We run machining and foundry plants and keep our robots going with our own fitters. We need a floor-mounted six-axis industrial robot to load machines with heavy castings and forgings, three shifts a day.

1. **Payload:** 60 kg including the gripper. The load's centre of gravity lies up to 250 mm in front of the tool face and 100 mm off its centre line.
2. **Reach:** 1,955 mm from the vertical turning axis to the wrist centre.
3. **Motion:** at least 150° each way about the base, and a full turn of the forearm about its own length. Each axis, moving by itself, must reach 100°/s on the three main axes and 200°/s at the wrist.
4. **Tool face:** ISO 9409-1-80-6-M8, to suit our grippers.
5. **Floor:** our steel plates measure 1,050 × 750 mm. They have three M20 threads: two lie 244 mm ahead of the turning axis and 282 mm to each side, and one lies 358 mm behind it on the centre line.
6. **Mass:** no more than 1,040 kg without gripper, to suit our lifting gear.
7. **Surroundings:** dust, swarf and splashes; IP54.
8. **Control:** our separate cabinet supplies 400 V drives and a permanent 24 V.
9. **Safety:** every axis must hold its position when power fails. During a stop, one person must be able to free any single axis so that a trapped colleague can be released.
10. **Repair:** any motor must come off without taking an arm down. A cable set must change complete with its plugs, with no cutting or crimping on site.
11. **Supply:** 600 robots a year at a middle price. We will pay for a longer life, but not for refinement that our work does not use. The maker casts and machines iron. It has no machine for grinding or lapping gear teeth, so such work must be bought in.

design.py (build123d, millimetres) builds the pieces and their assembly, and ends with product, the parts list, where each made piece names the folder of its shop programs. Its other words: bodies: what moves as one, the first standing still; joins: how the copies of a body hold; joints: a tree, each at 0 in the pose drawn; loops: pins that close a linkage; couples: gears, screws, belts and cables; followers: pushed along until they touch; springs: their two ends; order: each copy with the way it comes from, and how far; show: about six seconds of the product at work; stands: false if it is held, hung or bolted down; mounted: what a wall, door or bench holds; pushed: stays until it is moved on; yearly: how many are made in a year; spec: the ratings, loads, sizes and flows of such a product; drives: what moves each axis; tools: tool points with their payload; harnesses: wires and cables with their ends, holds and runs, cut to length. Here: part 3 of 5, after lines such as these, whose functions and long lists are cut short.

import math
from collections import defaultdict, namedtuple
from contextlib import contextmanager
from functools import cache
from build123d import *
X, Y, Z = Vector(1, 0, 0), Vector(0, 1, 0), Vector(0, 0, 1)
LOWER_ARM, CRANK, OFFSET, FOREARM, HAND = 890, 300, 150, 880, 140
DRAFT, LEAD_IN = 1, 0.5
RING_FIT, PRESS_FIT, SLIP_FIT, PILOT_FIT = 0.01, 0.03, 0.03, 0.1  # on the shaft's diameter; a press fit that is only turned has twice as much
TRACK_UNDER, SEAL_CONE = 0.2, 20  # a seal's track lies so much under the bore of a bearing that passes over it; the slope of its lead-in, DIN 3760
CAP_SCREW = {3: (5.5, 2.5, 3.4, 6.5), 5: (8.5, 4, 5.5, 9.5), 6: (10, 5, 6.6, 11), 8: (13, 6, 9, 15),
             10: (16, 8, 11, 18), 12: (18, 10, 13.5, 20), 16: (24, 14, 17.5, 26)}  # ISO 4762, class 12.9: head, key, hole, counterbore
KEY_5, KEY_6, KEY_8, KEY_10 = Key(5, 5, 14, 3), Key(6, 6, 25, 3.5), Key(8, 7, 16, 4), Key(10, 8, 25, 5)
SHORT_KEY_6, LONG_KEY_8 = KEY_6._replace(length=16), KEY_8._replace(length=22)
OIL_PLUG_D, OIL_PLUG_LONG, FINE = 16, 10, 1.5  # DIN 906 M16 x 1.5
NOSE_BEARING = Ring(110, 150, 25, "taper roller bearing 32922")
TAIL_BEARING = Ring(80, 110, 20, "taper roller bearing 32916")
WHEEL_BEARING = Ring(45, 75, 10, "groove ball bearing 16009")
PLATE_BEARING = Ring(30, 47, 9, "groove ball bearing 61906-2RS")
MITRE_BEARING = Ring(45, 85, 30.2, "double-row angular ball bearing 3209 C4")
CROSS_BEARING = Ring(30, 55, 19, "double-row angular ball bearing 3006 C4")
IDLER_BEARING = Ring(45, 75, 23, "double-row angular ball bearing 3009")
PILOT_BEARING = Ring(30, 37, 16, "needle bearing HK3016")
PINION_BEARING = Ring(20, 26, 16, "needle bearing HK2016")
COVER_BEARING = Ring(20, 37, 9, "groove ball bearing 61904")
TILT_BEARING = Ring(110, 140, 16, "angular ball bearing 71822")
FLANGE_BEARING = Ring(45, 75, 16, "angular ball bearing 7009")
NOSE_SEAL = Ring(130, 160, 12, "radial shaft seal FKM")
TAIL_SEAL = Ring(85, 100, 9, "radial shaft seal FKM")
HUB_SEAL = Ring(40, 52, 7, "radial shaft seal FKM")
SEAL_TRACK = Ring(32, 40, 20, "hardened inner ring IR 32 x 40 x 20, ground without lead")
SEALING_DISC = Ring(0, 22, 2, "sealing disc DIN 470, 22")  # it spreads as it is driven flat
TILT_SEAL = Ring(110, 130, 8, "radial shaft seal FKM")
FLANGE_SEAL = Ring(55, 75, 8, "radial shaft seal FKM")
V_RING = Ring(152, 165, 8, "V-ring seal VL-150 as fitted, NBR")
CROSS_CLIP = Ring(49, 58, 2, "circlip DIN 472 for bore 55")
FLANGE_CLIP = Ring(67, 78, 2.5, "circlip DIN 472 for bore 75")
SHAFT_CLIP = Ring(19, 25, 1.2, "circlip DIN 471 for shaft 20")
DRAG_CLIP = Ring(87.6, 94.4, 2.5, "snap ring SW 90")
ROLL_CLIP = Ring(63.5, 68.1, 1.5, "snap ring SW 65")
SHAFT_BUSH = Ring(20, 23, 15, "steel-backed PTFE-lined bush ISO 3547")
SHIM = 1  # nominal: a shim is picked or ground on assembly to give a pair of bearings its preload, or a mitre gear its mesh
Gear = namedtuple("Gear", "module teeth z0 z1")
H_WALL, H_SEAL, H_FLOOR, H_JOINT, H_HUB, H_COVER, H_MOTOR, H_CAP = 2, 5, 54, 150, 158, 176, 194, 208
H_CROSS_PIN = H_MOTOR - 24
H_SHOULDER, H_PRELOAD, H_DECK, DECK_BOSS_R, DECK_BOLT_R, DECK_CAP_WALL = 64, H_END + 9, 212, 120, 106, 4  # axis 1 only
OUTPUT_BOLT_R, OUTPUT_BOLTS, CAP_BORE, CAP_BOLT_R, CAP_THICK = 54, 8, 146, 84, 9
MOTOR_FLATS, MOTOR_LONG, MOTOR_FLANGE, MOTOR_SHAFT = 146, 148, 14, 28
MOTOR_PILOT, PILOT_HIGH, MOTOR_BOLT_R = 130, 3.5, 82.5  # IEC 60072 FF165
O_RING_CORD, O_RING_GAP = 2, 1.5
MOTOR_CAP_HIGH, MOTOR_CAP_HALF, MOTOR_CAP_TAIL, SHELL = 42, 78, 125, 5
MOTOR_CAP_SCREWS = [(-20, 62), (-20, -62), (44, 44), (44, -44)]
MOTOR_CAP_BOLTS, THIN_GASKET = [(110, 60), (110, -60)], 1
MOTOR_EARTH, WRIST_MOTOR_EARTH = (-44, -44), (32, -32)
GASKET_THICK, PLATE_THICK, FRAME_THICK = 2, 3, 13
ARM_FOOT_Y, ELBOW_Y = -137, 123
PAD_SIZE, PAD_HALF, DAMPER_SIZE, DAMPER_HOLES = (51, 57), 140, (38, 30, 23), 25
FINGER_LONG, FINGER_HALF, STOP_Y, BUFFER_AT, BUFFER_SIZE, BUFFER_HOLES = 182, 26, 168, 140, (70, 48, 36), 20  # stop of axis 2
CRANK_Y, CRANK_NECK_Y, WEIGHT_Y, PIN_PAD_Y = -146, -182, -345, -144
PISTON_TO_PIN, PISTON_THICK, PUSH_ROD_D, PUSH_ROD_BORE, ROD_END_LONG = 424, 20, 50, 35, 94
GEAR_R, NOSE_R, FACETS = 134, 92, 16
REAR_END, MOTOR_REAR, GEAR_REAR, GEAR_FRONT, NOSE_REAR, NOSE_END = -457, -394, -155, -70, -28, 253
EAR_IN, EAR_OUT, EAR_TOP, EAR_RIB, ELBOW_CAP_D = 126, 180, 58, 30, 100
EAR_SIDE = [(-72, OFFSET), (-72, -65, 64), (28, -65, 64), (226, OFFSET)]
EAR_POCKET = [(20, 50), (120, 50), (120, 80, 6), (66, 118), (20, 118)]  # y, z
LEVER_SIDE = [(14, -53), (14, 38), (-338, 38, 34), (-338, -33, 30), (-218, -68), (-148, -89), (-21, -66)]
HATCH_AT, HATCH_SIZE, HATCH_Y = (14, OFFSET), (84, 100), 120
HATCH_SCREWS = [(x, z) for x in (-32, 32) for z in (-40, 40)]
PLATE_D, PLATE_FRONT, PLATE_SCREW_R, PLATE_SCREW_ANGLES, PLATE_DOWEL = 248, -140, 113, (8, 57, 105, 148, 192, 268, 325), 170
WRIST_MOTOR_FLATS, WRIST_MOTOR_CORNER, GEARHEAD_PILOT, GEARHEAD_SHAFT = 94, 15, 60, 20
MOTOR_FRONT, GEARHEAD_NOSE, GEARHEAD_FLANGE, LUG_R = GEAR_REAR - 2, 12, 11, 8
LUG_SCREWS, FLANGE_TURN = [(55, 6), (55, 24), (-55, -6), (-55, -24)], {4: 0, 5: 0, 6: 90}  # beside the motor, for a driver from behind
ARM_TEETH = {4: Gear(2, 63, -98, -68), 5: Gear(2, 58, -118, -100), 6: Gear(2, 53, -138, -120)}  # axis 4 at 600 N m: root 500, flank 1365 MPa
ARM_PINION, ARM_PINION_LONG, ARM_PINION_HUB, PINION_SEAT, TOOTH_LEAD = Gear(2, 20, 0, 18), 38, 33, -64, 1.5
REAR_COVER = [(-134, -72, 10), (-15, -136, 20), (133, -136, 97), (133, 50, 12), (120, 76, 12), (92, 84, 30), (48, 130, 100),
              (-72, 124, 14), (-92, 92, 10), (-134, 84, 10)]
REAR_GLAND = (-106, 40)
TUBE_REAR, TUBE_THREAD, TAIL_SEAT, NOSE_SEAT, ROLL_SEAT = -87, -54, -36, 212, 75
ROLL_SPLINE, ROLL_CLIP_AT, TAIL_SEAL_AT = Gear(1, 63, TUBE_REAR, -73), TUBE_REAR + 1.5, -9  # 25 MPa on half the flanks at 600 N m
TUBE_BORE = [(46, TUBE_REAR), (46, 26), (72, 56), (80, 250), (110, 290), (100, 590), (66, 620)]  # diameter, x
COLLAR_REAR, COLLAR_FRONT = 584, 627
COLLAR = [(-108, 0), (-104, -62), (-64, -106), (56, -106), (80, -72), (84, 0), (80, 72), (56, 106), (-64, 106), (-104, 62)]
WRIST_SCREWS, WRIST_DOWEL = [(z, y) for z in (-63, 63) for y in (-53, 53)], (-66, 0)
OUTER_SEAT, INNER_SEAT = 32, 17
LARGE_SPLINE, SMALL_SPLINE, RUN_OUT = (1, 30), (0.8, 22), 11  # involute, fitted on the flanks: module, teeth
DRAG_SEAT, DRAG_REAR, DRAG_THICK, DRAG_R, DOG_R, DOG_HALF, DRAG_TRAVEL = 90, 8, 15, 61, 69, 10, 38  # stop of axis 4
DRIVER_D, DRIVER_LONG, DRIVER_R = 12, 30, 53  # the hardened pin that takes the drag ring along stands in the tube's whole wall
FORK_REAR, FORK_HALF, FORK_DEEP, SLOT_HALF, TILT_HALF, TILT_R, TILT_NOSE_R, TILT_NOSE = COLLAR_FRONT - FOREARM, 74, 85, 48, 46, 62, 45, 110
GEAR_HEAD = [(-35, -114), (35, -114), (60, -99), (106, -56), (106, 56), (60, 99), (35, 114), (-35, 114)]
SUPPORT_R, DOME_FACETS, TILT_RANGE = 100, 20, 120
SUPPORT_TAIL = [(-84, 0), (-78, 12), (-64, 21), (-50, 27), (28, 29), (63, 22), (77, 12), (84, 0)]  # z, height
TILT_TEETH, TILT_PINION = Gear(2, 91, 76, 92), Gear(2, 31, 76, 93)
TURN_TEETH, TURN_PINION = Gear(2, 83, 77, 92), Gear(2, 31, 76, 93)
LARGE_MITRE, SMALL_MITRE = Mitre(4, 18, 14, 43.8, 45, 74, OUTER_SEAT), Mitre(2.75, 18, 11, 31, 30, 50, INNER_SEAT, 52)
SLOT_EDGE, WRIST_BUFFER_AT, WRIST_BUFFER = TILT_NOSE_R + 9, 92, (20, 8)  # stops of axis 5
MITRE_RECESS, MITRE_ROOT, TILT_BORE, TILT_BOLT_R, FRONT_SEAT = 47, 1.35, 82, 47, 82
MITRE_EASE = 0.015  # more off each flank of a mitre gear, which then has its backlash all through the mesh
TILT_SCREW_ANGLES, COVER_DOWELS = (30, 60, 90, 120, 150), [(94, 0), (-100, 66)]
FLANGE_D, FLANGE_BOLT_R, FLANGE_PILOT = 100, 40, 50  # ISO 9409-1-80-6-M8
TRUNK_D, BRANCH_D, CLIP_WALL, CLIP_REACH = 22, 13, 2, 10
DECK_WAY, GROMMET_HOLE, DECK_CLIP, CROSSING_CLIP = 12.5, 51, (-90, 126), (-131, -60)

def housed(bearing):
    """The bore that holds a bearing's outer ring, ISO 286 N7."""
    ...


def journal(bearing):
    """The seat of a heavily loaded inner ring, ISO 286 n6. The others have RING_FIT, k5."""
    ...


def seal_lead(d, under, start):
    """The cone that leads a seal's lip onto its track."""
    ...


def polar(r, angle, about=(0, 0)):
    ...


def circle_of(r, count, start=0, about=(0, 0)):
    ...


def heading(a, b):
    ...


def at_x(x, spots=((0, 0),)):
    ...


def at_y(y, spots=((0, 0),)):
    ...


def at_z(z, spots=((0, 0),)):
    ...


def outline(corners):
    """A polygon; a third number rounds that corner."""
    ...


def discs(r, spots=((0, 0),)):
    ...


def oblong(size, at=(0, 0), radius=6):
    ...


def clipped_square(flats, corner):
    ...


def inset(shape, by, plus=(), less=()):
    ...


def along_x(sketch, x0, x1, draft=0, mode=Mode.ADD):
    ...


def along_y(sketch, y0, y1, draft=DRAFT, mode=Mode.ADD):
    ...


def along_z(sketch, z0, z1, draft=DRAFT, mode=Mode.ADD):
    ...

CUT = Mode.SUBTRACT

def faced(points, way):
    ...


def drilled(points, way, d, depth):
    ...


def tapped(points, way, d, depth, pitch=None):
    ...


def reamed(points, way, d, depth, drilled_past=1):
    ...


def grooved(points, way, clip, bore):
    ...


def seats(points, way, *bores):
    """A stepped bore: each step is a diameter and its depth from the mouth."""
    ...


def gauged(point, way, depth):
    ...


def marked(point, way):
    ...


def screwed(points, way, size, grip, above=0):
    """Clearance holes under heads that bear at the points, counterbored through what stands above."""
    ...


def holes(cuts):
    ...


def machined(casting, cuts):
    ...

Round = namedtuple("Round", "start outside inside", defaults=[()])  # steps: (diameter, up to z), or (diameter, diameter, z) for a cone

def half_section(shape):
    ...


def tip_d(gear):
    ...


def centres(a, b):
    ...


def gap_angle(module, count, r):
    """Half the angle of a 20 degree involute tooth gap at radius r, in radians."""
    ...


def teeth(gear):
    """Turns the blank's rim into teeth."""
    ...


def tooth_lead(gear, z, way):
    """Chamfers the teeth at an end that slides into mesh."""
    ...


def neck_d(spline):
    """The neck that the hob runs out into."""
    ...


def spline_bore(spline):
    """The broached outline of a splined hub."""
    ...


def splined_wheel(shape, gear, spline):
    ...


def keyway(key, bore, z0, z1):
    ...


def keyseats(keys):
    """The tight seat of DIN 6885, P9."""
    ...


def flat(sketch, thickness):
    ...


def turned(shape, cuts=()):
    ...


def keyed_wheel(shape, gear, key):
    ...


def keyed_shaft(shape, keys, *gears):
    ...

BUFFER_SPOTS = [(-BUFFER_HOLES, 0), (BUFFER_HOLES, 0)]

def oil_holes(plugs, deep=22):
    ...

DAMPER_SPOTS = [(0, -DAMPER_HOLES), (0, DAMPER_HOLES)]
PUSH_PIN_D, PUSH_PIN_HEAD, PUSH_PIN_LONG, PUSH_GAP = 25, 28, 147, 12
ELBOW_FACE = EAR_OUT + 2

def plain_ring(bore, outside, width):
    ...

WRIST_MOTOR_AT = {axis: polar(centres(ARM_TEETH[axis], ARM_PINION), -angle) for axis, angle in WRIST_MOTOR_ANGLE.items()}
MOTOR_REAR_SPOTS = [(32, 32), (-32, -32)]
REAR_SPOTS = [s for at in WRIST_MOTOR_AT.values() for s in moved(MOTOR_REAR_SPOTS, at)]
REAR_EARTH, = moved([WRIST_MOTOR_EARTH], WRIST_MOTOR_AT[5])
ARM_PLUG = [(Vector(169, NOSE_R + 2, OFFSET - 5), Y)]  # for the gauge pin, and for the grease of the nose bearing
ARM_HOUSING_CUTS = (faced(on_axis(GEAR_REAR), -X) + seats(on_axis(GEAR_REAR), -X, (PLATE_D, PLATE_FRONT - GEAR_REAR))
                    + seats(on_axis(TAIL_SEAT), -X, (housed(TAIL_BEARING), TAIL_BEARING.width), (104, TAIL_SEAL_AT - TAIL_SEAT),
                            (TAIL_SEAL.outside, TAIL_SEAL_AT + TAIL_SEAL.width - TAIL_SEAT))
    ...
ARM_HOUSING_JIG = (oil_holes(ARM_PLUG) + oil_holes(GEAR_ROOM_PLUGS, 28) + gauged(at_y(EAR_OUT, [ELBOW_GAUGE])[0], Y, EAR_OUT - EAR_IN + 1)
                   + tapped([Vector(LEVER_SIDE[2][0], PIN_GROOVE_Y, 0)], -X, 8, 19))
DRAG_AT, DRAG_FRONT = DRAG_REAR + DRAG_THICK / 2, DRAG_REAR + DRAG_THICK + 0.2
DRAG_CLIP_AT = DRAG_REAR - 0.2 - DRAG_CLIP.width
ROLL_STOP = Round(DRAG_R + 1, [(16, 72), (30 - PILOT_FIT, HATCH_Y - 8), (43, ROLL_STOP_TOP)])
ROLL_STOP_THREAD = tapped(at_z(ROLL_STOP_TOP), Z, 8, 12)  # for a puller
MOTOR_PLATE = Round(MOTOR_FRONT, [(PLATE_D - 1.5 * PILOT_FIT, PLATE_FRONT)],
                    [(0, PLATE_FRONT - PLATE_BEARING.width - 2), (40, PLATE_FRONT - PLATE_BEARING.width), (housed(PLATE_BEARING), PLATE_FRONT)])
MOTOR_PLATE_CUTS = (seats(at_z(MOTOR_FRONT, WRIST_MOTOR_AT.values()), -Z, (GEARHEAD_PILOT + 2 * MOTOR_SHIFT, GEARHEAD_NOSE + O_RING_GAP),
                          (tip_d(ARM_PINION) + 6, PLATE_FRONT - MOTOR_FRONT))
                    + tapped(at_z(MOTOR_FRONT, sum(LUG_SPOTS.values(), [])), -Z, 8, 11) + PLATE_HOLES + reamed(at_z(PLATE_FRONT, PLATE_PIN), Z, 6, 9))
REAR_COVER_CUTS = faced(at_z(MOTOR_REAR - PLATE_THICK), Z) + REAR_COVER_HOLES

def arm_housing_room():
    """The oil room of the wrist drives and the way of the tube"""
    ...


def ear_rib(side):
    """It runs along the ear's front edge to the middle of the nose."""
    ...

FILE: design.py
def arm_housing_casting():
    with BuildPart() as housing:
        for side in (1, -1):
            along_y(outline(EAR_SIDE), 0, side * EAR_OUT)
            along_x(outline([(side * EAR_OUT, EAR_TOP), (side * EAR_OUT, OFFSET), (side * 48, OFFSET)]), GEAR_REAR, NOSE_END, 0, CUT)
            add(ear_rib(side))
        along_x(oblong((2 * EAR_IN, 200), (0, EAR_TOP - 99), 5), GEAR_REAR, NOSE_END, 0, CUT)
        for side in (1, -1):
            along_x(outline([(side * y, z, *r) for y, z, *r in EAR_POCKET]), -52, 112, 0, CUT)
        for x, r in ((GEAR_REAR, GEAR_R), (GEAR_FRONT, GEAR_R), (NOSE_REAR, NOSE_R), (NOSE_END - 4, NOSE_R), (NOSE_END, NOSE_R - 3)):
            with BuildSketch(Plane.YZ.offset(x)):
                with Locations((0, OFFSET)):
                    RegularPolygon(r, FACETS)
        loft(ruled=True)
        along_y(outline(LEVER_SIDE), CRANK_Y, -EAR_OUT)
        along_y(discs(30, [(-CRANK, 0)]), CRANK_Y, PIN_PAD_Y)
        for side in (1, -1):
            along_y(discs(ELBOW_CAP_D / 2), side * EAR_OUT, side * ELBOW_FACE)
        along_y(oblong((HATCH_SIZE[0] + 2, HATCH_SIZE[1] + 2), HATCH_AT, 4), 72, HATCH_Y)
        along_y(discs(14, [(ARM_PLUG[0][0].X, ARM_PLUG[0][0].Z)]), 80, ARM_PLUG[0][0].Y, 3)
        add(arm_housing_room(), mode=CUT)
    return housing.part


def make_arm_housing():
    return machined(arm_housing_casting(), ARM_HOUSING_CUTS + ARM_HOUSING_JIG)


def make_roll_stop():  # the hatch holds it in
    return turned(ROLL_STOP, ROLL_STOP_THREAD)


def make_drag_ring():
    """It rides on the forearm tube until its dog meets the roll stop; the tube's pin then runs on to the end of the slot."""
    with BuildSketch() as slot:
        add(outline([(0, 0), polar(2 * DOG_R, -90 - DRAG_TRAVEL), polar(2 * DOG_R, DRAG_TRAVEL - 90)]))
        offset(amount=DRIVER_D / 2)
        Circle(DRIVER_R + 1, mode=Mode.INTERSECT)
    with BuildPart() as ring:
        with BuildSketch():
            Rectangle(2 * DOG_HALF, 2 * DOG_R, align=(Align.CENTER, Align.MIN))
            Circle(DOG_R, mode=Mode.INTERSECT)
            Circle(DRAG_R)
            Circle(DRAG_SEAT / 2 + 0.15, mode=CUT)
            add(slot.sketch, mode=CUT)
        extrude(amount=DRAG_THICK)
    return ring.part


def make_arm_hatch():
    with BuildPart() as hatch:
        extrude(inset(oblong(HATCH_SIZE, radius=3), 0, less=[discs(3.3, HATCH_SCREWS)]), PLATE_THICK)
    return hatch.part


def make_hatch_gasket():
    with BuildPart() as gasket:
        extrude(inset(oblong(HATCH_SIZE, radius=3), 0, less=[discs(3.3, HATCH_SCREWS), discs(30)]), GASKET_THICK)
    return gasket.part


def make_motor_plate():
    return turned(MOTOR_PLATE, MOTOR_PLATE_CUTS)


def rear_cover_casting():
    rim = MOTOR_REAR - PLATE_THICK
    with BuildPart() as cover:
        along_z(outline(REAR_COVER), rim, REAR_END)
        along_z(inset(outline(REAR_COVER), SHELL), rim, REAR_END + SHELL, 1.5, CUT)
        along_z(discs(8.5, REAR_SPOTS), REAR_END + SHELL, rim, 1.5)
    return cover.part


def make_rear_cover():
    return machined(rear_cover_casting(), REAR_COVER_CUTS)


def make_rear_cover_floor():
    with BuildPart() as floor:
        extrude(inset(outline(REAR_COVER), 0, less=[discs(32, WRIST_MOTOR_AT.values()), discs(2.75, REAR_SPOTS), discs(16.1, [REAR_GLAND]),
                                                    discs(3.3, [REAR_EARTH])]), PLATE_THICK)
    return floor.part


def make_rear_cover_gasket():
    openings = [discs(32, WRIST_MOTOR_AT.values()), discs(2.75, REAR_SPOTS), discs(22, [REAR_GLAND]), discs(9, [REAR_EARTH])]
    return flat(inset(outline(REAR_COVER), 0, less=openings), THIN_GASKET)


def make_wrist_motor_gasket():
    openings = [discs(32), discs(2.75, MOTOR_REAR_SPOTS), discs(3.3, [WRIST_MOTOR_EARTH])]
    return flat(inset(clipped_square(WRIST_MOTOR_FLATS, WRIST_MOTOR_CORNER), 0, less=openings), THIN_GASKET)


TILT_APEX, TURN_APEX = FOREARM - centres(TILT_TEETH, TILT_PINION), FOREARM - centres(TURN_TEETH, TURN_PINION)

MITRE_REAR = TILT_APEX - LARGE_MITRE.end
TUBE_END, ROLL_HUB = MITRE_REAR - 16, ROLL_CLIP_AT + ROLL_CLIP.width
TUBE = Round(TUBE_REAR, [(tip_d(ROLL_SPLINE), ROLL_CLIP_AT), (ROLL_CLIP.bore, ROLL_HUB), (tip_d(ROLL_SPLINE), ROLL_SPLINE.z1),
                         (neck_d(ROLL_SPLINE), ROLL_SPLINE.z1 + RUN_OUT), (ROLL_SEAT + PRESS_FIT, TUBE_THREAD), (80, TAIL_SEAT - 3), (77, TAIL_SEAT + 1),
                         (TAIL_BEARING.bore + RING_FIT, TAIL_SEAL_AT - 6), (TAIL_BEARING.bore + RING_FIT, TAIL_SEAL.bore, TAIL_SEAL_AT),
                         (TAIL_SEAL.bore, TAIL_SEAL_AT + 7), (TAIL_SEAL.bore, DRAG_SEAT, DRAG_CLIP_AT - 1.5),
                         (DRAG_SEAT, DRAG_CLIP_AT), (DRAG_CLIP.bore, DRAG_CLIP_AT + DRAG_CLIP.width), (DRAG_SEAT, DRAG_FRONT), (100, 104, NOSE_SEAT - 2),
                         (journal(NOSE_BEARING), NOSE_SEAT + NOSE_BEARING.width), (122, NOSE_SEAT + NOSE_BEARING.width + 2),
                         (NOSE_SEAL.bore, NOSE_END + 1), (160, 142, 275), (142, 138, 279), (138, 125, 570), (125, 140, COLLAR_REAR),
                         (250, COLLAR_FRONT), (housed(MITRE_BEARING) - PILOT_FIT, TUBE_END)])
TUBE_SEAL_SEAT = seats(at_z(TUBE_REAR), -Z, (HUB_SEAL.outside, HUB_SEAL.width))
COLLAR_HOLES = screwed(at_z(COLLAR_FRONT - 30, WRIST_SCREWS), -Z, 12, 30)
TUBE_CUTS = (COLLAR_HOLES + reamed(at_z(COLLAR_FRONT, [WRIST_DOWEL]), Z, 10, 14, 0)
             + reamed([Vector(0, -DRAG_SEAT / 2, DRAG_AT)], -Y, DRIVER_D, (DRAG_SEAT - TUBE_BORE[0][0]) / 2 + 1)
             + gauged((ARM_PLUG[0][0].Z - OFFSET, -52, ARM_PLUG[0][0].X), -Y, 7))  # the gauge pin comes through the oil plug's hole
ROLL_HUB_BORE, LARGE_HUB_BORE, SMALL_HUB_BORE = 60.5, 27.5, 16  # before the splines are broached
ROLL_WHEEL = Round(ARM_TEETH[4].z0, [(tip_d(ARM_TEETH[4]), ARM_TEETH[4].z1), (100, TUBE_THREAD)],
                   [(housed(WHEEL_BEARING), ARM_TEETH[4].z0 + WHEEL_BEARING.width), (71, ROLL_HUB), (ROLL_HUB_BORE, ROLL_SPLINE.z1 + 1), (ROLL_SEAT, TUBE_THREAD)])
# The gear room's inner seals run on the hubs of the outer shaft's wheel, and a disc shuts the inner shaft's wheel:
# the forearm stays dry, and the wrist's shafts, their splines greased, go in and out without passing a lip.
HUB_CONE, HUB_CONE_D, HUB_REAR, HUB_FRONT = 4, HUB_SEAL.bore - 3.2, ARM_TEETH[5].z0 - 10, TUBE_REAR + 9
OUTER_WHEEL = Round(HUB_REAR, [(HUB_CONE_D, HUB_SEAL.bore, HUB_REAR + HUB_CONE), (HUB_SEAL.bore, ARM_TEETH[5].z0), (tip_d(ARM_TEETH[5]), ARM_TEETH[5].z1),
                               (52, ARM_TEETH[4].z0), (WHEEL_BEARING.bore + RING_FIT, TUBE_REAR - 1), (HUB_SEAL.bore, HUB_FRONT - HUB_CONE),
                               (HUB_SEAL.bore, HUB_CONE_D, HUB_FRONT)], [(LARGE_HUB_BORE, HUB_FRONT)])
DISC_SEAT = PLATE_FRONT - PLATE_BEARING.width + SEALING_DISC.width + LEAD_IN
INNER_WHEEL = Round(PLATE_FRONT - PLATE_BEARING.width, [(PLATE_BEARING.bore + RING_FIT, PLATE_FRONT), (35, ARM_TEETH[6].z0), (tip_d(ARM_TEETH[6]), ARM_TEETH[6].z1)],
                    [(SEALING_DISC.outside, DISC_SEAT), (SMALL_HUB_BORE, HUB_REAR - 1), (44, ARM_TEETH[6].z1 - HUB_SEAL.width), (HUB_SEAL.outside, ARM_TEETH[6].z1)])
OUTER_SPLINES = [Gear(*LARGE_SPLINE, ARM_TEETH[5].z0 + 4, TUBE_REAR + 1), Gear(*LARGE_SPLINE, MITRE_REAR + RUN_OUT, TILT_APEX - MITRE_RECESS - 0.5)]
OUTER_REAR, OUTER_FRONT = OUTER_SPLINES
SEAL_TRACK_AT, X_RING_SEAT = MITRE_REAR - 1 - SEAL_TRACK.width, (23.5, OUTER_REAR.z0 + 2.6)
# The inner shaft runs in a bush at each end of the outer one: the front one takes its mitre gear's overhang, the rear one centres it in the X-ring.
REAR_BUSH_AT, FRONT_BUSH_AT, INNER_SHAFT_D = X_RING_SEAT[1], SEAL_TRACK_AT, SHAFT_BUSH.bore - 0.04  # ground to ISO 286 f7
OUTER_SHAFT = Round(OUTER_REAR.z0, [(tip_d(OUTER_REAR), OUTER_REAR.z1), (neck_d(OUTER_REAR), OUTER_REAR.z1 + RUN_OUT), (34, SEAL_TRACK_AT),
                                    (journal(SEAL_TRACK), MITRE_REAR), (neck_d(OUTER_FRONT), OUTER_FRONT.z0), (tip_d(OUTER_FRONT), OUTER_FRONT.z1)],
                    [X_RING_SEAT, (SHAFT_BUSH.outside, REAR_BUSH_AT + SHAFT_BUSH.width), (22, FRONT_BUSH_AT),
                     (SHAFT_BUSH.outside, FRONT_BUSH_AT + SHAFT_BUSH.width), (SHAFT_BUSH.outside + 2 * PILOT_FIT, OUTER_FRONT.z1)])
SEAL_CARRIER = Round(TUBE_END, [(housed(MITRE_BEARING) + 2 * PRESS_FIT, MITRE_REAR)],
                     [(44, TUBE_END + 3), (HUB_SEAL.outside, TUBE_END + 4 + HUB_SEAL.width), (74, MITRE_REAR)])
# The inner shaft's mitre gear bears on a thrust bearing in that of the outer shaft; a circlip behind the outer shaft keeps it there.
SHAFT_CLIP_AT = OUTER_SHAFT.start - SHIM - SHAFT_CLIP.width
INNER_SPLINE = Gear(*SMALL_SPLINE, DISC_SEAT + 1.5, HUB_REAR - 1)
SHAFT_LEAD, CLIP_LAND_AT = 1.4, SHAFT_CLIP_AT - 2  # a cone on each side of the circlip leads the bushes and the X-ring on
BODY_CONE = (19.5, INNER_SHAFT_D, OUTER_SHAFT.start - SHIM + SHAFT_LEAD / 2)  # it leaves the groove a square flank
INNER_SHAFT = Round(INNER_SPLINE.z0, [(tip_d(INNER_SPLINE), INNER_SPLINE.z1), (neck_d(INNER_SPLINE), CLIP_LAND_AT - SHAFT_LEAD),
                                      (SHAFT_CLIP.bore, 20 - PILOT_FIT, CLIP_LAND_AT), (20 - PILOT_FIT, SHAFT_CLIP_AT),
                                      (SHAFT_CLIP.bore, OUTER_SHAFT.start - SHIM), BODY_CONE, (INNER_SHAFT_D, TURN_APEX - SMALL_MITRE.end),
                                      (INNER_SEAT + 2 * RING_FIT, TURN_APEX - 21)])
INNER_KEYS = [(KEY_5, INNER_SEAT, TURN_APEX - SMALL_MITRE.end + 14)]


def tube_core_section(past=0):
    bore = [(TUBE_BORE[0][0], TUBE_REAR - past), *TUBE_BORE[1:], (TUBE_BORE[-1][0], TUBE_END + past)]
    return Plane.XZ * outline([(0, TUBE_REAR - past), *((d / 2, z) for d, z in bore), (0, TUBE_END + past)])


def tube_body(section, past=0):
    with BuildPart() as tube:
        revolve(section, Axis.Z)
        along_z(outline(COLLAR), TUBE_REAR - past, TUBE_END + past, 0, Mode.INTERSECT)
        along_z(discs(11, WRIST_SCREWS), COLLAR_REAR, COLLAR_FRONT - 30, 0, CUT)
        revolve(tube_core_section(past), Axis.Z, mode=CUT)
    return tube.part


def make_forearm_tube():
    with BuildPart() as tube:
        add(tube_body(half_section(TUBE)))
        teeth(ROLL_SPLINE)
        add(Pos(0, 0, ROLL_CLIP_AT) * plain_ring(*ROLL_CLIP[:3]), mode=CUT)
        holes(TUBE_CUTS + TUBE_SEAL_SEAT)
        with Locations((0, 0, TUBE_REAR + HUB_SEAL.width)):  # the seat ends in the point of its core drill
            Cone(HUB_SEAL.outside / 2 - 0.3, 0, 15.4, align=(Align.CENTER, Align.CENTER, Align.MIN), mode=CUT)
    return tube.part


def make_roll_wheel():  # the spline drives the tube, the press fit centres the wheel and a snap ring keeps it on
    return splined_wheel(ROLL_WHEEL, ARM_TEETH[4], ROLL_SPLINE[:2])


def make_seal_carrier():  # it shuts the wrist's oil room toward the forearm
    return turned(SEAL_CARRIER)


def make_outer_shaft_wheel():
    return splined_wheel(OUTER_WHEEL, ARM_TEETH[5], LARGE_SPLINE)


def make_inner_shaft_wheel():
    return splined_wheel(INNER_WHEEL, ARM_TEETH[6], SMALL_SPLINE)


GEARHEAD_SHOULDER = ARM_TEETH[6].z0 - MOTOR_FRONT
SHAFT_LONG = {4: ARM_PINION_LONG, 5: ARM_PINION_LONG, 6: ARM_PINION.z1}  # that of gearhead 6 ends behind the outer shaft's wheel
GEARHEAD_KEYS = {axis: (key, GEARHEAD_SHAFT, -GEARHEAD_SHOULDER - SHAFT_LONG[axis] / 2) for axis, key in ((5, KEY_6), (6, SHORT_KEY_6))}
PINION_TIP, PINION_END = tip_d(ARM_PINION), tip_d(ARM_PINION) - 2 * TOOTH_LEAD
GEARHEAD_PINION = Round(0, [(PINION_END, PINION_TIP, TOOTH_LEAD), (PINION_TIP, ARM_PINION.z1 - TOOTH_LEAD), (PINION_TIP, PINION_END, ARM_PINION.z1),
                            (ARM_PINION_HUB, ARM_PINION_LONG)], [(GEARHEAD_SHAFT - 2 * RING_FIT, ARM_PINION_LONG)])
SHORT_PINION = Round(0, GEARHEAD_PINION.outside[:-1], [(GEARHEAD_SHAFT - 2 * RING_FIT, ARM_PINION.z1)])
ROLL_TEETH = ARM_TEETH[4]._replace(teeth=ARM_PINION.teeth)
ROLL_END = PINION_SEAT + PINION_BEARING.width
ROLL_PINION = Round(ARM_TEETH[6].z0, [(ARM_PINION_HUB, ROLL_TEETH.z0), (PINION_TIP, ROLL_TEETH.z1 - TOOTH_LEAD),
                                      (PINION_TIP, PINION_END, ROLL_TEETH.z1), (PINION_BEARING.bore, ROLL_END)],
                    [(GEARHEAD_SHAFT - PRESS_FIT, ROLL_TEETH.z0 - 1), (0, ROLL_END)])
ROLL_PIN_AT = ROLL_PINION.start + ARM_PINION_LONG / 2
ROLL_PIN_HOLE = reamed([Vector(ARM_PINION_HUB / 2, 0, ROLL_PIN_AT)], X, 6, ARM_PINION_HUB + 1)


def gearhead_pinion(shape):
    with BuildPart() as pinion:
        add(keyed_wheel(shape, ARM_PINION, KEY_6))
        tooth_lead(ARM_PINION, ARM_PINION.z0, -1)
        tooth_lead(ARM_PINION, ARM_PINION.z1, 1)
    return pinion.part


def make_arm_pinion():  # keyed and shrunk on
    return gearhead_pinion(GEARHEAD_PINION)


def make_short_arm_pinion():  # keyed and shrunk on
    return gearhead_pinion(SHORT_PINION)


def make_roll_pinion():  # shrunk on and pinned; its hardened and ground journal is the needles' raceway
    with BuildPart() as pinion:
        revolve(half_section(ROLL_PINION), Axis.Z)
        holes(ROLL_PIN_HOLE)
        teeth(ROLL_TEETH)
        tooth_lead(ROLL_TEETH, ROLL_TEETH.z1, 1)
    return pinion.part


def make_outer_shaft():
    return keyed_shaft(OUTER_SHAFT, [], *OUTER_SPLINES)


def make_inner_shaft():
    return keyed_shaft(INNER_SHAFT, INNER_KEYS, INNER_SPLINE)


# ======== Wrist
TILT_CROSS, TURN_CROSS = (TILT_APEX - FOREARM, 0), (TURN_APEX - FOREARM, 0)
TILT_SEAT = FORK_HALF - TILT_BEARING.width
TAIL_SCREWS = [(x, z) for x in (-130, -205) for z in (-58, 58)]
RING_SCREWS = {1: [polar(103, a) for a in (45, 90, 130, -45, -90, -130)], -1: [polar(93.5, a) for a in (27, 81, 135, -27, -81, -135)]}
RING_GRIP, TAIL_GRIP = 21, 16
FORK_PLUG = [(Vector(-167, 0, FORK_DEEP + 1), Z)]
MITRE_DEEP, CROSS_DEEP = FORK_HALF - LARGE_MITRE.shoulder, FORK_HALF - SMALL_MITRE.shoulder
INPUT_DEEP = TILT_APEX - LARGE_MITRE.shoulder - COLLAR_FRONT
FORK_CUTS = ([c for s in (1, -1) for c in faced(at_y(s * FORK_HALF), Y * s) + tapped(at_y(s * FORK_HALF, RING_SCREWS[s] + TAIL_SCREWS), Y * s, 5, 11)
              + seats(at_y(s * FORK_HALF), Y * s, (housed(TILT_BEARING), TILT_BEARING.width), (TILT_SEAL.outside, FORK_HALF - SLOT_HALF))]
             + seats(at_y(FORK_HALF, [TILT_CROSS]), Y, (housed(MITRE_BEARING), MITRE_DEEP), (79.5, MITRE_DEEP + 6))
             + seats(at_y(-FORK_HALF, [TURN_CROSS]), -Y, (housed(CROSS_BEARING), CROSS_DEEP), (53, CROSS_DEEP + 6))
             + reamed(at_y(-FORK_HALF, COVER_DOWELS), -Y, 6, 9)
             + grooved(at_y(-SMALL_MITRE.end - CROSS_CLIP.width, [TURN_CROSS]), -Y, CROSS_CLIP, housed(CROSS_BEARING))
             + faced(at_x(FORK_REAR), -X) + seats(at_x(FORK_REAR), -X, (housed(MITRE_BEARING), INPUT_DEEP), (79.5, INPUT_DEEP + 16))
             + tapped(at_x(FORK_REAR, [(y, z) for z, y in WRIST_SCREWS]), -X, 12, 24) + reamed(at_x(FORK_REAR, [WRIST_DOWEL[::-1]]), -X, 10, 13))
WRIST_BUFFER_SEATS = [Plane(Vector(WRIST_BUFFER_AT, 0, s * SLOT_EDGE).rotate(Axis.Y, -s * TILT_RANGE), Y, (Z * -s).rotate(Axis.Y, -s * TILT_RANGE))
                      for s in (1, -1)]
FORK_JIG = (oil_holes(FORK_PLUG) + marked((GEAR_HEAD[3][0], SLOT_HALF + 5, 0), X)
            + [c for p in WRIST_BUFFER_SEATS for c in tapped([p.origin], p.z_dir, 6, 12)])
TILT_MARKS = marked((TILT_NOSE - 4, TILT_NOSE_R, 0), Y) + marked((TILT_NOSE - 4, 0, TILT_NOSE_R), Z)
TILT_SPOTS = {1: [polar(TILT_BOLT_R, side * a) for side in (1, -1) for a in TILT_SCREW_ANGLES], -1: circle_of(TILT_BOLT_R, 6, 30)}
TILT_DOWELS = circle_of(TILT_BOLT_R, 4, 45)  # they alone carry the 560 N m of axis 5 at 105 MPa in shear and 55 MPa on the iron
FLANGE_CLIP_AT = FRONT_SEAT + FLANGE_BEARING.width
TILT_CUTS = ([c for s in (1, -1) for c in faced(at_y(s * TILT_HALF), Y * s) + seats(at_y(s * TILT_HALF), Y * s, (TILT_BORE, 16))
              + tapped(at_y(s * TILT_HALF, TILT_SPOTS[s]), Y * s, 5, 10)]
             + reamed(at_y(TILT_HALF, TILT_DOWELS), Y, 6, 10)
             + faced(at_x(TILT_NOSE), X) + seats(at_x(TILT_NOSE), X, (housed(FLANGE_BEARING), TILT_NOSE - LARGE_MITRE.shoulder), (68, 72))
             + grooved(at_x(FLANGE_CLIP_AT + FLANGE_CLIP.width), X, FLANGE_CLIP, housed(FLANGE_BEARING)))
TILT_TRACK = TILT_SEAL.bore - TRACK_UNDER
TILT_SPIGOT = [(TILT_BORE - PILOT_FIT, TILT_HALF), seal_lead(TILT_TRACK, 5.4, TILT_HALF), (TILT_TRACK, TILT_SEAT)]
TILT_WHEEL = Round(TILT_HALF - 3, [*TILT_SPIGOT, (journal(TILT_BEARING), FORK_HALF + SHIM), (118, TILT_TEETH.z0), (tip_d(TILT_TEETH), TILT_TEETH.z1)],
                   [(72, TILT_TEETH.z1)])
TILT_DOWEL_WAYS = drilled(at_z(TILT_TEETH.z1, TILT_DOWELS), Z, 6.6, TILT_TEETH.z1 - TILT_SEAT)
TILT_DOWEL_HOLES = reamed(at_z(TILT_HALF, TILT_DOWELS), -Z, 6, TILT_SEAT - TILT_HALF + 1)
TILT_WHEEL_HOLES = screwed(at_z(TILT_HALF + 32, TILT_SPOTS[1]), Z, 5, 32, TILT_TEETH.z1 - TILT_HALF - 32)
TRUNNION = Round(TILT_HALF - 3, [*TILT_SPIGOT, (journal(TILT_BEARING), FORK_HALF), (118, FORK_HALF + 1.5)],
                 [(housed(IDLER_BEARING), LARGE_MITRE.shoulder + IDLER_BEARING.width), (66, FORK_HALF + 1.5)])
TRUNNION_HOLES = screwed(at_z(TILT_HALF + 17, TILT_SPOTS[-1]), Z, 5, 17, FORK_HALF + 1.5 - TILT_HALF - 17)
SPLINED_MITRE = LARGE_MITRE._replace(bore=LARGE_HUB_BORE)
COVER_SEAT = TURN_PINION.z1 + 2
STUB_KEYS = [(LONG_KEY_8, OUTER_SEAT, MITRE_RECESS + 14)]
TURN_SPLINE = Gear(*LARGE_SPLINE, MITRE_RECESS, MITRE_RECESS + 16)
# The cover slides over its bearing, ISO 286 H6, and onto two dowels; the turn wheel's shoulder is backed by the hub of its mitre gear.
COVER_BEARING_SEAT = (seats(at_y(-COVER_SEAT), Y, (COVER_BEARING.outside + RING_FIT, COVER_BEARING.width), (30, COVER_BEARING.width + 2))
                      + reamed(at_y(-FORK_HALF, COVER_DOWELS), Y, 6, 9))
TURN_WHEEL = Round(TURN_SPLINE.z0, [(tip_d(TURN_SPLINE), TURN_SPLINE.z1), (neck_d(TURN_SPLINE), LARGE_MITRE.end + 0.2), (42, TURN_TEETH.z0),
                                    (tip_d(TURN_TEETH), TURN_TEETH.z1), (24, COVER_SEAT), (COVER_BEARING.bore + RING_FIT, COVER_SEAT + COVER_BEARING.width)])
TILT_PINION_SHAFT = Round(MITRE_RECESS + 1, [(OUTER_SEAT + PRESS_FIT, LARGE_MITRE.end), (42, TILT_PINION.z0), (tip_d(TILT_PINION), TILT_PINION.z1)])
TURN_PINION_SHAFT = Round(21, [(INNER_SEAT + 2 * RING_FIT, SMALL_MITRE.end), (36, TURN_PINION.z0), (tip_d(TURN_PINION), TURN_PINION.z1)])
TURN_PINION_KEYS = [(KEY_5, INNER_SEAT, SMALL_MITRE.end - 14)]
# An end screw draws the turn pinion's shoulder against the hub of its mitre gear.
TURN_PINION_THREAD = tapped(at_z(TURN_PINION_SHAFT.start), -Z, 8, 11)
FLANGE_SPACER = Round(LARGE_MITRE.shoulder + FLANGE_BEARING.width, [(FLANGE_BEARING.outside - 0.1, FRONT_SEAT)], [(67, FRONT_SEAT)])
FLANGE_NUT = Round(MITRE_RECESS - 14, [(housed(PILOT_BEARING) + 2 * PRESS_FIT, MITRE_RECESS)])
FLANGE_NUT_THREAD = tapped(at_z(MITRE_RECESS), Z, 10, 17)
FLANGE_SCREW_AT = HAND - 27
TOOL_FLANGE = Round(MITRE_RECESS + 1, [(OUTER_SEAT + PRESS_FIT, LARGE_MITRE.end + SHIM), (FLANGE_BEARING.bore + RING_FIT, FLANGE_CLIP_AT),
                    (FLANGE_SEAL.bore, TILT_NOSE + 1), (72, 122), (FLANGE_D, HAND)],
                    [(11, FLANGE_SCREW_AT), (18, HAND - 8), (FLANGE_PILOT, HAND)])
FLANGE_CUTS = tapped(at_z(HAND, circle_of(FLANGE_BOLT_R, 6, 30)), Z, 8, 13) + reamed(at_z(HAND, [(FLANGE_BOLT_R, 0)]), Z, 8, 10)
FLANGE_MARK = marked((36, 0, TILT_NOSE + 5), X)


@cache
def fork_slot():
    """What the tilting housing, the tool flange and a gripper's plate 125 wide sweep, with their clearance."""
    edge = [(34, SLOT_EDGE), (TILT_NOSE + 2, SLOT_EDGE), (TILT_NOSE + 8, FLANGE_D / 2 + 24.5), (HAND + 30, FLANGE_D / 2 + 24.5)]
    upper = [polar(math.hypot(*p), TILT_RANGE + heading((0, 0), p)) for p in edge] + [(HAND, HAND)]
    with BuildPart() as slot:
        along_y(inset(outline(upper + [(x, -z) for x, z in upper[::-1]]), 0, plus=[discs(TILT_R + 3)]), -SLOT_HALF, SLOT_HALF, 0)
    return slot.part


@cache
def mitre_room():
    with BuildPart() as room:
        along_y(discs(42, [TILT_CROSS]), 3 - SMALL_MITRE.shoulder, LARGE_MITRE.shoulder - 4, 0)
        along_x(discs(36), FORK_REAR, TILT_CROSS[0] - 18, 0)
    return room.part


def facets(r):
    with BuildSketch() as sketch:
        RegularPolygon(r, DOME_FACETS, major_radius=False, rotation=180 / DOME_FACETS)
    return sketch.sketch


def fork_shank(deep=FORK_DEEP):
    return outline([(FORK_REAR, -deep), (0, -deep), (0, deep), (FORK_REAR, deep)])


def oil_way(side, more=0):  # between the covers
    return oblong((52 + more, 20 + more), (-167, side * 62), 8 + more / 2)


def fork_casting():
    with BuildPart() as fork:
        along_y(Pos(-2, 0) * fork_shank(FORK_DEEP + 1), 0, FORK_HALF)
        along_y(Pos(-2, 0) * fork_shank(FORK_DEEP + 1), 0, -FORK_HALF)
        split(bisect_by=Plane.YZ.offset(FORK_REAR))
        along_y(outline([(-80, -FORK_DEEP + 2), *GEAR_HEAD, (-80, FORK_DEEP - 2)]), SLOT_HALF, FORK_HALF)
        along_y(facets(SUPPORT_R + 1), -SLOT_HALF, -FORK_HALF)
        add(fork_slot(), mode=CUT)
        add(mitre_room(), mode=CUT)
        for side in (1, -1):
            along_y(oil_way(side), -FORK_HALF, FORK_HALF, 0, CUT)
    return fork.part


def make_wrist_fork():
    return machined(fork_casting(), FORK_CUTS + FORK_JIG)


def dome(rings):
    """A faceted dome through rings of (radius, y)."""
    loft([Plane.XZ.offset(-y) * facets(r).face() for r, y in rings], ruled=True)


def gear_pocket(side, wheel, pinion, at):
    """The room of a spur stage in its cover, and the channel that joins it to the fork's oil ways"""
    face, floor = side * FORK_HALF, side * (pinion.z1 + 2)
    along_y(discs(tip_d(wheel) / 2 + 2.5), face, floor, 2, CUT)
    along_y(discs(tip_d(pinion) / 2 + 4, [at]), face, floor, 2, CUT)
    along_y(discs(tip_d(wheel) / 2 - 4), floor, floor + side * 14, 65, CUT)
    along_y(oblong((24, 132), (-159, 0), 8), face, face + side * 8, 10, CUT)
    along_y(oblong((62, 84), (FORK_REAR + 44, 0), 10), face, face + side * 15, 10, CUT)


def wrist_cover_holes(side, spots, grip):
    return screwed(at_y(side * (FORK_HALF + grip), spots), Y * side, 5, grip, 32 - grip)


def wrist_cover_cuts(side):
    return wrist_cover_holes(side, RING_SCREWS[side], RING_GRIP) + wrist_cover_holes(side, TAIL_SCREWS, TAIL_GRIP) + faced(at_y(side * FORK_HALF), -Y * side)


def gear_cover_casting():
    with BuildPart() as cover:
        along_x(outline([(FORK_HALF + 0.8 * high, z) for z, high in SUPPORT_TAIL]), FORK_REAR, 0)
        along_y(fork_shank(), FORK_HALF, HAND, 2, Mode.INTERSECT)
        teardrop = outline([(-225, -79), *GEAR_HEAD, (-225, 79), (-185, 40), (-185, -40)])
        along_y(teardrop, FORK_HALF, FORK_HALF + 26, 1.5)
        dome([(104, FORK_HALF + 26), (52, FORK_HALF + 46)])
        along_y(outline([(-205, 0), (-190, -25), (-95, -36), (-95, 36), (-190, 25)]), FORK_HALF + 16, FORK_HALF + 30, 15)
        along_y(oblong((24, 60), (-145, 0), 4), FORK_HALF + 26, FORK_HALF + 34, 15)
        gear_pocket(1, TILT_TEETH, TILT_PINION, TILT_CROSS)
    return cover.part


def make_gear_side_cover():
    return machined(gear_cover_casting(), wrist_cover_cuts(1))


def support_cover_casting():
    with BuildPart() as cover:
        along_x(outline([(-FORK_HALF - high, z) for z, high in SUPPORT_TAIL]), FORK_REAR, 0)
        along_y(fork_shank(), -FORK_HALF, -HAND, 2, Mode.INTERSECT)
        dome([(SUPPORT_R + 0.5, -FORK_HALF), (SUPPORT_R, -FORK_HALF - 23), (62, -FORK_HALF - 40), (53, -FORK_HALF - 46)])
        gear_pocket(-1, TURN_TEETH, TURN_PINION, TURN_CROSS)
        along_y(discs(29), -COVER_SEAT - 15, -COVER_SEAT, 5)
    return cover.part


def make_support_side_cover():
    return machined(support_cover_casting(), wrist_cover_cuts(-1) + COVER_BEARING_SEAT)


@cache
def tilt_room():
    with BuildPart() as room:
        Sphere(54, rotation=(90, 0, 0))
        along_y(discs(TILT_R), -40, 40, 0, Mode.INTERSECT)
    return room.part


def tilt_casting():
    with BuildPart() as housing:
        for side in (1, -1):
            along_y(discs(TILT_R), 0, side * TILT_HALF, 2)
        along_x(discs(TILT_NOSE_R), 0, TILT_NOSE)
        add(tilt_room(), mode=CUT)
    return housing.part


def make_tilt_housing():
    return machined(tilt_casting(), TILT_CUTS + TILT_MARKS)


def cone_length(mitre):
    return mitre.module * mitre.teeth / math.sqrt(2)


def mitre_blank(mitre):
    """Tip cone, back cone, shoulder and hub; the apex is the origin."""
    def at(rise, share=1):
        return math.sqrt(2) * share * (cone_length(mitre) + rise), share * (cone_length(mitre) - rise) / math.sqrt(2)
    toe_d, toe_z = at(mitre.module, 1 - mitre.face / cone_length(mitre))
    (heel_d, heel_z), (back_d, back_z) = at(mitre.module), at(-1.6 * mitre.module)
    recess = [(housed(PILOT_BEARING), MITRE_RECESS)] if mitre.hub == LARGE_MITRE.hub else []
    slope, tip = (heel_d - toe_d) / (heel_z - toe_z), min(heel_d, mitre.tip)
    land = [(tip, heel_z + (heel_d - tip) / 2)] * (tip < heel_d)  # turned off, to pass its bearing's seat
    return Round(toe_z + 2, [(toe_d + 2 * slope, tip, heel_z - (heel_d - tip) / slope), *land, (tip, back_d, back_z),
                             (mitre.hub + 6, mitre.shoulder - SHIM), (mitre.hub + RING_FIT, mitre.end)], [*recess, (mitre.bore, mitre.end)])


def mitre_flank(mitre):
    """Root, start of the involute, pitch point and tip of one flank, on the back cone (Tredgold)."""
    cone, m = cone_length(mitre), mitre.module
    back = Plane(Vector(1, 0, 1).normalized() * cone, Vector(1, 0, -1), Vector(1, 0, 1))
    radii = (cone - MITRE_ROOT * m, cone * math.cos(math.radians(20)), cone, cone + 1.4 * m)
    spots = [polar(r, math.degrees(gap_angle(m, mitre.teeth * math.sqrt(2), r)), (-cone, MITRE_EASE)) for r in radii]
    return [back.from_local_coords(s) for s in spots]


def mitre_gear(mitre, key=None):
    sections = []
    for share in (0.55, 1.1):
        near = [p * share for p in mitre_flank(mitre)]
        far = [Vector(p.X, -p.Y, p.Z) for p in near]
        with BuildLine() as gap:
            Polyline(far[1], far[0], near[0], near[1])
            ThreePointArc(*near[1:])
            Line(near[-1], far[-1])
            ThreePointArc(*far[:0:-1])
        sections.append(Face(gap.wire()))
    with BuildPart() as space:
        loft(sections, ruled=True)
    with BuildPart() as gear:
        revolve(half_section(mitre_blank(mitre)), Axis.Z)
        if key:
            keyway(key, mitre.bore, 0, mitre.end)
        else:
            along_z(outline(spline_bore(LARGE_SPLINE)), 0, mitre.end, 0, CUT)
        with PolarLocations(0, mitre.teeth):
            add(space.part, mode=CUT)
    return gear.part


def make_large_mitre_gear():
    return mitre_gear(LARGE_MITRE, KEY_8)


def make_splined_mitre_gear():
    return mitre_gear(SPLINED_MITRE)


def make_small_mitre_gear():
    return mitre_gear(SMALL_MITRE, KEY_5)


def make_tilt_wheel():
    with BuildPart() as wheel:
        revolve(half_section(TILT_WHEEL), Axis.Z)
        holes(TILT_WHEEL_HOLES + TILT_DOWEL_WAYS + TILT_DOWEL_HOLES)
        teeth(TILT_TEETH)
    return wheel.part


def make_tilt_shim():
    return plain_ring(TILT_BEARING.bore + 0.4, 120, SHIM)


def make_turn_wheel():
    return keyed_shaft(TURN_WHEEL, [], TURN_SPLINE, TURN_TEETH)


def make_tilt_pinion():
    return keyed_shaft(TILT_PINION_SHAFT, STUB_KEYS, TILT_PINION)


def make_turn_pinion():
    return machined(keyed_shaft(TURN_PINION_SHAFT, TURN_PINION_KEYS, TURN_PINION), TURN_PINION_THREAD)


def make_support_trunnion():
    return turned(TRUNNION, TRUNNION_HOLES)


def make_flange_spacer():
    return turned(FLANGE_SPACER)


def make_flange_nut():
    return turned(FLANGE_NUT, FLANGE_NUT_THREAD)


def make_tool_flange():
    with BuildPart() as flange:
        revolve(half_section(TOOL_FLANGE), Axis.Z)
        keyseats(STUB_KEYS)
        holes(FLANGE_CUTS + FLANGE_MARK)
    return flange.part


@cache
def make_screw(size, length):
    head, key, _, _ = CAP_SCREW[size]
    with BuildPart() as screw:
        revolve(Plane.XZ * outline([(0, -length), (size / 2 - 0.5, -length), (size / 2, 0.5 - length), (size / 2, 0), (head / 2, 0),
                                    (head / 2, 0.9 * size), (head / 2 - 0.1 * size, size), (0, size)]), Axis.Z)
        with BuildSketch(Plane.XY.offset(size)):
            RegularPolygon(key / 2, 6, major_radius=False)
        extrude(amount=-0.55 * size, mode=CUT)
    return screw.part


def make_dowel(d, length):
    return turned(Round(0, [(d, length)]))


def make_key(key):
    with BuildPart() as part:
        with BuildSketch(Plane.YZ):
            SlotOverall(key.length, key.width, rotation=90)
        extrude(amount=key.height)
    return part.part


def make_inner_ring(ring):
    gap, wide = ring.outside - ring.bore, ring.width
    rib = ring.bore + 0.35 * gap
    return turned(Round(0, [(rib, 0.2 * wide), (ring.outside - 0.2 * gap - 0.06, 0.8 * wide), (rib, wide)], [(ring.bore, wide)]))


def make_outer_ring(ring):
    gap, wide = ring.outside - ring.bore, ring.width
    rib = ring.outside - 0.35 * gap
    return turned(Round(0, [(ring.outside, wide)], [(rib, 0.2 * wide - 0.03), (ring.outside - 0.2 * gap, 0.8 * wide + 0.03), (rib, wide)]))


def make_seal(ring):
    bore, out, wide = ring.bore / 2, ring.outside / 2, ring.width
    wall = min(2.5, (out - bore) / 3)
    with BuildPart() as seal:
        revolve(Plane.XZ * outline([(bore + 0.6 * wall, 0), (out, 0), (out, wide), (out - wall, wide), (out - wall, wall), (bore + 1.4 * wall, wall),
                                    (bore + 1.2 * wall, wide - 1.5), (bore, wide - 1.5), (bore, wide - 3)]), Axis.Z)
    return seal.part


def make_v_ring():
    """Drawn free: it is stretched onto its shaft, and its lip presses on the lower arm."""
    bore, out, wide = V_RING.bore / 2 - 0.8, V_RING.outside / 2, ARM_FOOT_Y - PIN_PAD_Y + 0.9
    with BuildPart() as seal:
        revolve(Plane.XZ * outline([(bore, 0), (out - 3, 0), (out - 3, 3), (bore + 3, 3), (out, wide - 1), (out, wide), (out - 2, wide), (bore, 4.5)]), Axis.Z)
    return seal.part


def make_circlip(clip):
    with BuildPart() as ring:
        add(plain_ring(*clip[:3]))
        along_z(outline([(0, 0), polar(clip.outside, -12), polar(clip.outside, 12)]), 0, clip.width, 0, CUT)
    return ring.part


def make_o_ring(bore):
    with BuildPart() as ring:
        Torus((bore + O_RING_CORD) / 2, O_RING_CORD / 2)
    return ring.part


def make_lock_nut(bore, outside, width):
    with BuildPart() as nut:
        revolve(half_section(Round(0, [(outside - 8, outside, 2), (outside, width)], [(bore, width)])), Axis.Z)
        with PolarLocations(outside / 2, 4):
            Box(5, 6, 3 * width, mode=CUT)
    return nut.part

def make_oil_plug():
    with BuildPart() as plug:
        revolve(half_section(Round(-OIL_PLUG_LONG, [(OIL_PLUG_D, 0)])), Axis.Z)
        with BuildSketch():
            RegularPolygon(4, 6, major_radius=False)
        extrude(amount=-5, mode=CUT)
    return plug.part


def make_damper():
    wide, long, high = DAMPER_SIZE
    with BuildPart() as damper:
        along_z(inset(oblong((wide, 2 * DAMPER_HOLES + 16), radius=3), 0, less=[discs(3.3, DAMPER_SPOTS)]), 0, 3, 0)
        along_z(oblong((wide - 1, long), radius=3), 3, high, 2)
    return damper.part


def make_shoulder_damper():
    with BuildPart() as damper:
        along_z(inset(oblong(BUFFER_SIZE[:2], radius=4), 0, less=[discs(3.3, BUFFER_SPOTS)]), 0, BUFFER_SIZE[2], 0)
        along_z(discs(6, BUFFER_SPOTS), 5, BUFFER_SIZE[2], 0, CUT)
    return damper.part


def make_wrist_damper():
    return turned(Round(-10, [(6, 0), WRIST_BUFFER]))


def make_set_screw():
    """Its dog point stands on z = 0."""
    with BuildPart() as screw:
        revolve(half_section(Round(0, [(5.5, 4), (8, 16)])), Axis.Z)
        with BuildSketch(Plane.XY.offset(16)):
            RegularPolygon(2, 6, major_radius=False)
        extrude(amount=-5, mode=CUT)
    return screw.part


def make_breather():
    with BuildPart() as plug:
        revolve(half_section(Round(-OIL_PLUG_LONG, [(OIL_PLUG_D, 0), (20, 13)], [(8, 10), (0, 13)])), Axis.Z)
        add(make_nut(OIL_PLUG_D, 22, 6))
    return plug.part


def make_rod_end():
    with BuildPart() as eye:
        along_x(discs(32), -8.5, 8.5)
        along_z(discs(8), -28, -36, 0)
        along_z(discs(12), -36, -ROD_END_LONG, 0)
        along_x(discs(17.75), -10, 10, 0, CUT)
    return eye.part


def make_rod_end_ball():
    return turned(Round(-10, [(35.44, 10)], [(PUSH_PIN_D, 10)]))


Motor = namedtuple("Motor", "room stator rotor brake resolver")  # each: diameter, from z, to z
MAIN_MOTOR = Motor((112, 12, MOTOR_LONG - 6), (112, 16, 96), (70, 18, 94), (104, 100, 124), (52, 127, MOTOR_LONG - 6))
WRIST_MOTOR_LONG = MOTOR_FRONT - MOTOR_REAR
WRIST_MOTOR = Motor((80, 70, WRIST_MOTOR_LONG - 14), (80, 76, 172), (46, 78, 170), (76, 178, 204), (37, 208, WRIST_MOTOR_LONG - 14))
MOTOR_SPINDLE, SOCKET_HIGH, SOCKET_APART = 20, 18, 16
MAIN_MOTOR_TAPS = tapped(at_z(MOTOR_LONG, MOTOR_CAP_SCREWS), Z, 5, 11) + tapped(at_z(MOTOR_LONG, [MOTOR_EARTH]), Z, 6, 10)
GEAR_MOTOR_TAPS = (tapped(at_z(WRIST_MOTOR_LONG, [(a, -b) for a, b in MOTOR_REAR_SPOTS]), Z, 5, 11)
                   + tapped(at_z(WRIST_MOTOR_LONG, [(WRIST_MOTOR_EARTH[0], -WRIST_MOTOR_EARTH[1])]), Z, 6, 10))


def motor_inside(motor, length):
    d, z0, z1 = motor.room
    along_z(discs(d / 2), z0, motor.brake[1], 0, CUT)
    along_z(discs(motor.brake[0] / 2), motor.brake[1], z1, 0, CUT)
    along_z(oblong((20, 50), radius=2), length, length + SOCKET_HIGH, 0)  # power, brake and resolver sockets


def make_main_motor_case():
    with BuildPart() as case:
        along_z(clipped_square(MOTOR_FLATS, 11), 0, MOTOR_FLANGE, 0)
        with BuildSketch(Plane.XY.offset(MOTOR_FLANGE)):
            RegularPolygon(MOTOR_FLATS / 2, 8, major_radius=False, rotation=22.5)
        extrude(amount=MOTOR_LONG - MOTOR_FLANGE)
        along_z(discs(MOTOR_PILOT / 2 - 0.02), 0, -PILOT_HIGH, 0)
        motor_inside(MAIN_MOTOR, MOTOR_LONG)
        along_z(discs(MOTOR_SHAFT / 2 + 0.03), -4, MAIN_MOTOR.room[1], 0, CUT)
        along_z(discs(5.5, circle_of(MOTOR_BOLT_R, 4, 45)), 0, MOTOR_FLANGE, 0, CUT)
        holes(MAIN_MOTOR_TAPS)
    return case.part


def make_main_rotor():
    d, z0, z1 = MAIN_MOTOR.rotor
    return turned(Round(-40, [(MOTOR_SHAFT, z0), (d, z1), (MOTOR_SPINDLE, MAIN_MOTOR.resolver[2] - 1)]),
                  drilled([Vector(MOTOR_SHAFT / 2 + 1, 0, H_CROSS_PIN - H_MOTOR)], X, 6, MOTOR_SHAFT + 2))


def make_stator(motor):
    d, z0, z1 = motor.stator
    return turned(Round(z0, [(d - 10, z0 + 12), (d, z1 - 12), (d - 10, z1)], [(motor.rotor[0] + 1.5, z1)]))


def make_motor_ring(size):
    d, z0, z1 = size
    return turned(Round(z0, [(d, z1)], [(MOTOR_SPINDLE + 0.1, z1)]))


def make_gearhead_flange():
    """The gearhead's output flange, which its maker fits in any of four positions."""
    spots = [(a, -b) for a, b in LUG_SCREWS]
    with BuildPart() as flange:
        along_z(clipped_square(WRIST_MOTOR_FLATS, WRIST_MOTOR_CORNER), 0, GEARHEAD_FLANGE, 0)
        for (x, y0), (_, y1) in (spots[:2], spots[2:]):
            along_z(oblong((abs(x) + 2 * LUG_R, abs(y1 - y0) + 2 * LUG_R), (x / 2, (y0 + y1) / 2), LUG_R - 1), 0, GEARHEAD_FLANGE, 0)
        along_z(discs(GEARHEAD_PILOT / 2 - 0.02), 0, -GEARHEAD_NOSE, 0)
        along_z(discs(12.53), -GEARHEAD_NOSE, GEARHEAD_FLANGE, 0, CUT)
        holes(screwed(at_z(GEARHEAD_FLANGE, spots), Z, 8, GEARHEAD_FLANGE))
    return flange.part


def make_gear_motor_case():
    with BuildPart() as case:
        along_z(clipped_square(WRIST_MOTOR_FLATS, WRIST_MOTOR_CORNER), GEARHEAD_FLANGE, WRIST_MOTOR_LONG, 0)
        motor_inside(WRIST_MOTOR, WRIST_MOTOR_LONG)
        for d, z0, z1 in ((25.06, GEARHEAD_FLANGE, 14), (70, 14, 58), (MOTOR_SPINDLE + 0.06, 58, WRIST_MOTOR.room[1])):
            along_z(discs(d / 2), z0, z1, 0, CUT)
        holes(GEAR_MOTOR_TAPS)
    return case.part


def make_gear_motor_rotor():
    d, z0, z1 = WRIST_MOTOR.rotor
    return turned(Round(32, [(12, 56), (MOTOR_SPINDLE, z0), (d, z1), (MOTOR_SPINDLE, WRIST_MOTOR.resolver[2] - 1)]))


def make_planet_carrier(axis):
    carrier = Round(-GEARHEAD_SHOULDER - SHAFT_LONG[axis], [(GEARHEAD_SHAFT, -GEARHEAD_SHOULDER), (25, 14.1), (68, 55)], [(0, 30), (12.5, 55)])
    if axis in GEARHEAD_KEYS:
        return keyed_shaft(carrier, [GEARHEAD_KEYS[axis]])
    return turned(carrier, drilled([Vector(11, 0, MOTOR_FRONT - ROLL_PIN_AT)], X, 6, 22))


def make_gland(thread, bore):
    with BuildPart() as gland:
        revolve(half_section(Round(-9, [(thread, 0), (thread + 2, 15), (thread + 2, thread - 4, 19)], [(bore, 19)])), Axis.Z)
        with BuildSketch():
            RegularPolygon(thread / 2 + 2, 6, major_radius=False)
            Circle(bore / 2, mode=CUT)
        extrude(amount=4)
    return gland.part


def make_grommet():
    shape = Round(2, [(GROMMET_HOLE - 1, GROMMET_HOLE + 2.5, CAP_THICK - DECK_CAP_WALL), (GROMMET_HOLE, CAP_THICK), (GROMMET_HOLE + 6, CAP_THICK + 3)])
    return turned(shape, drilled(at_z(CAP_THICK + 3, circle_of(DECK_WAY, 2, 90)), Z, TRUNK_D, CAP_THICK + 1))
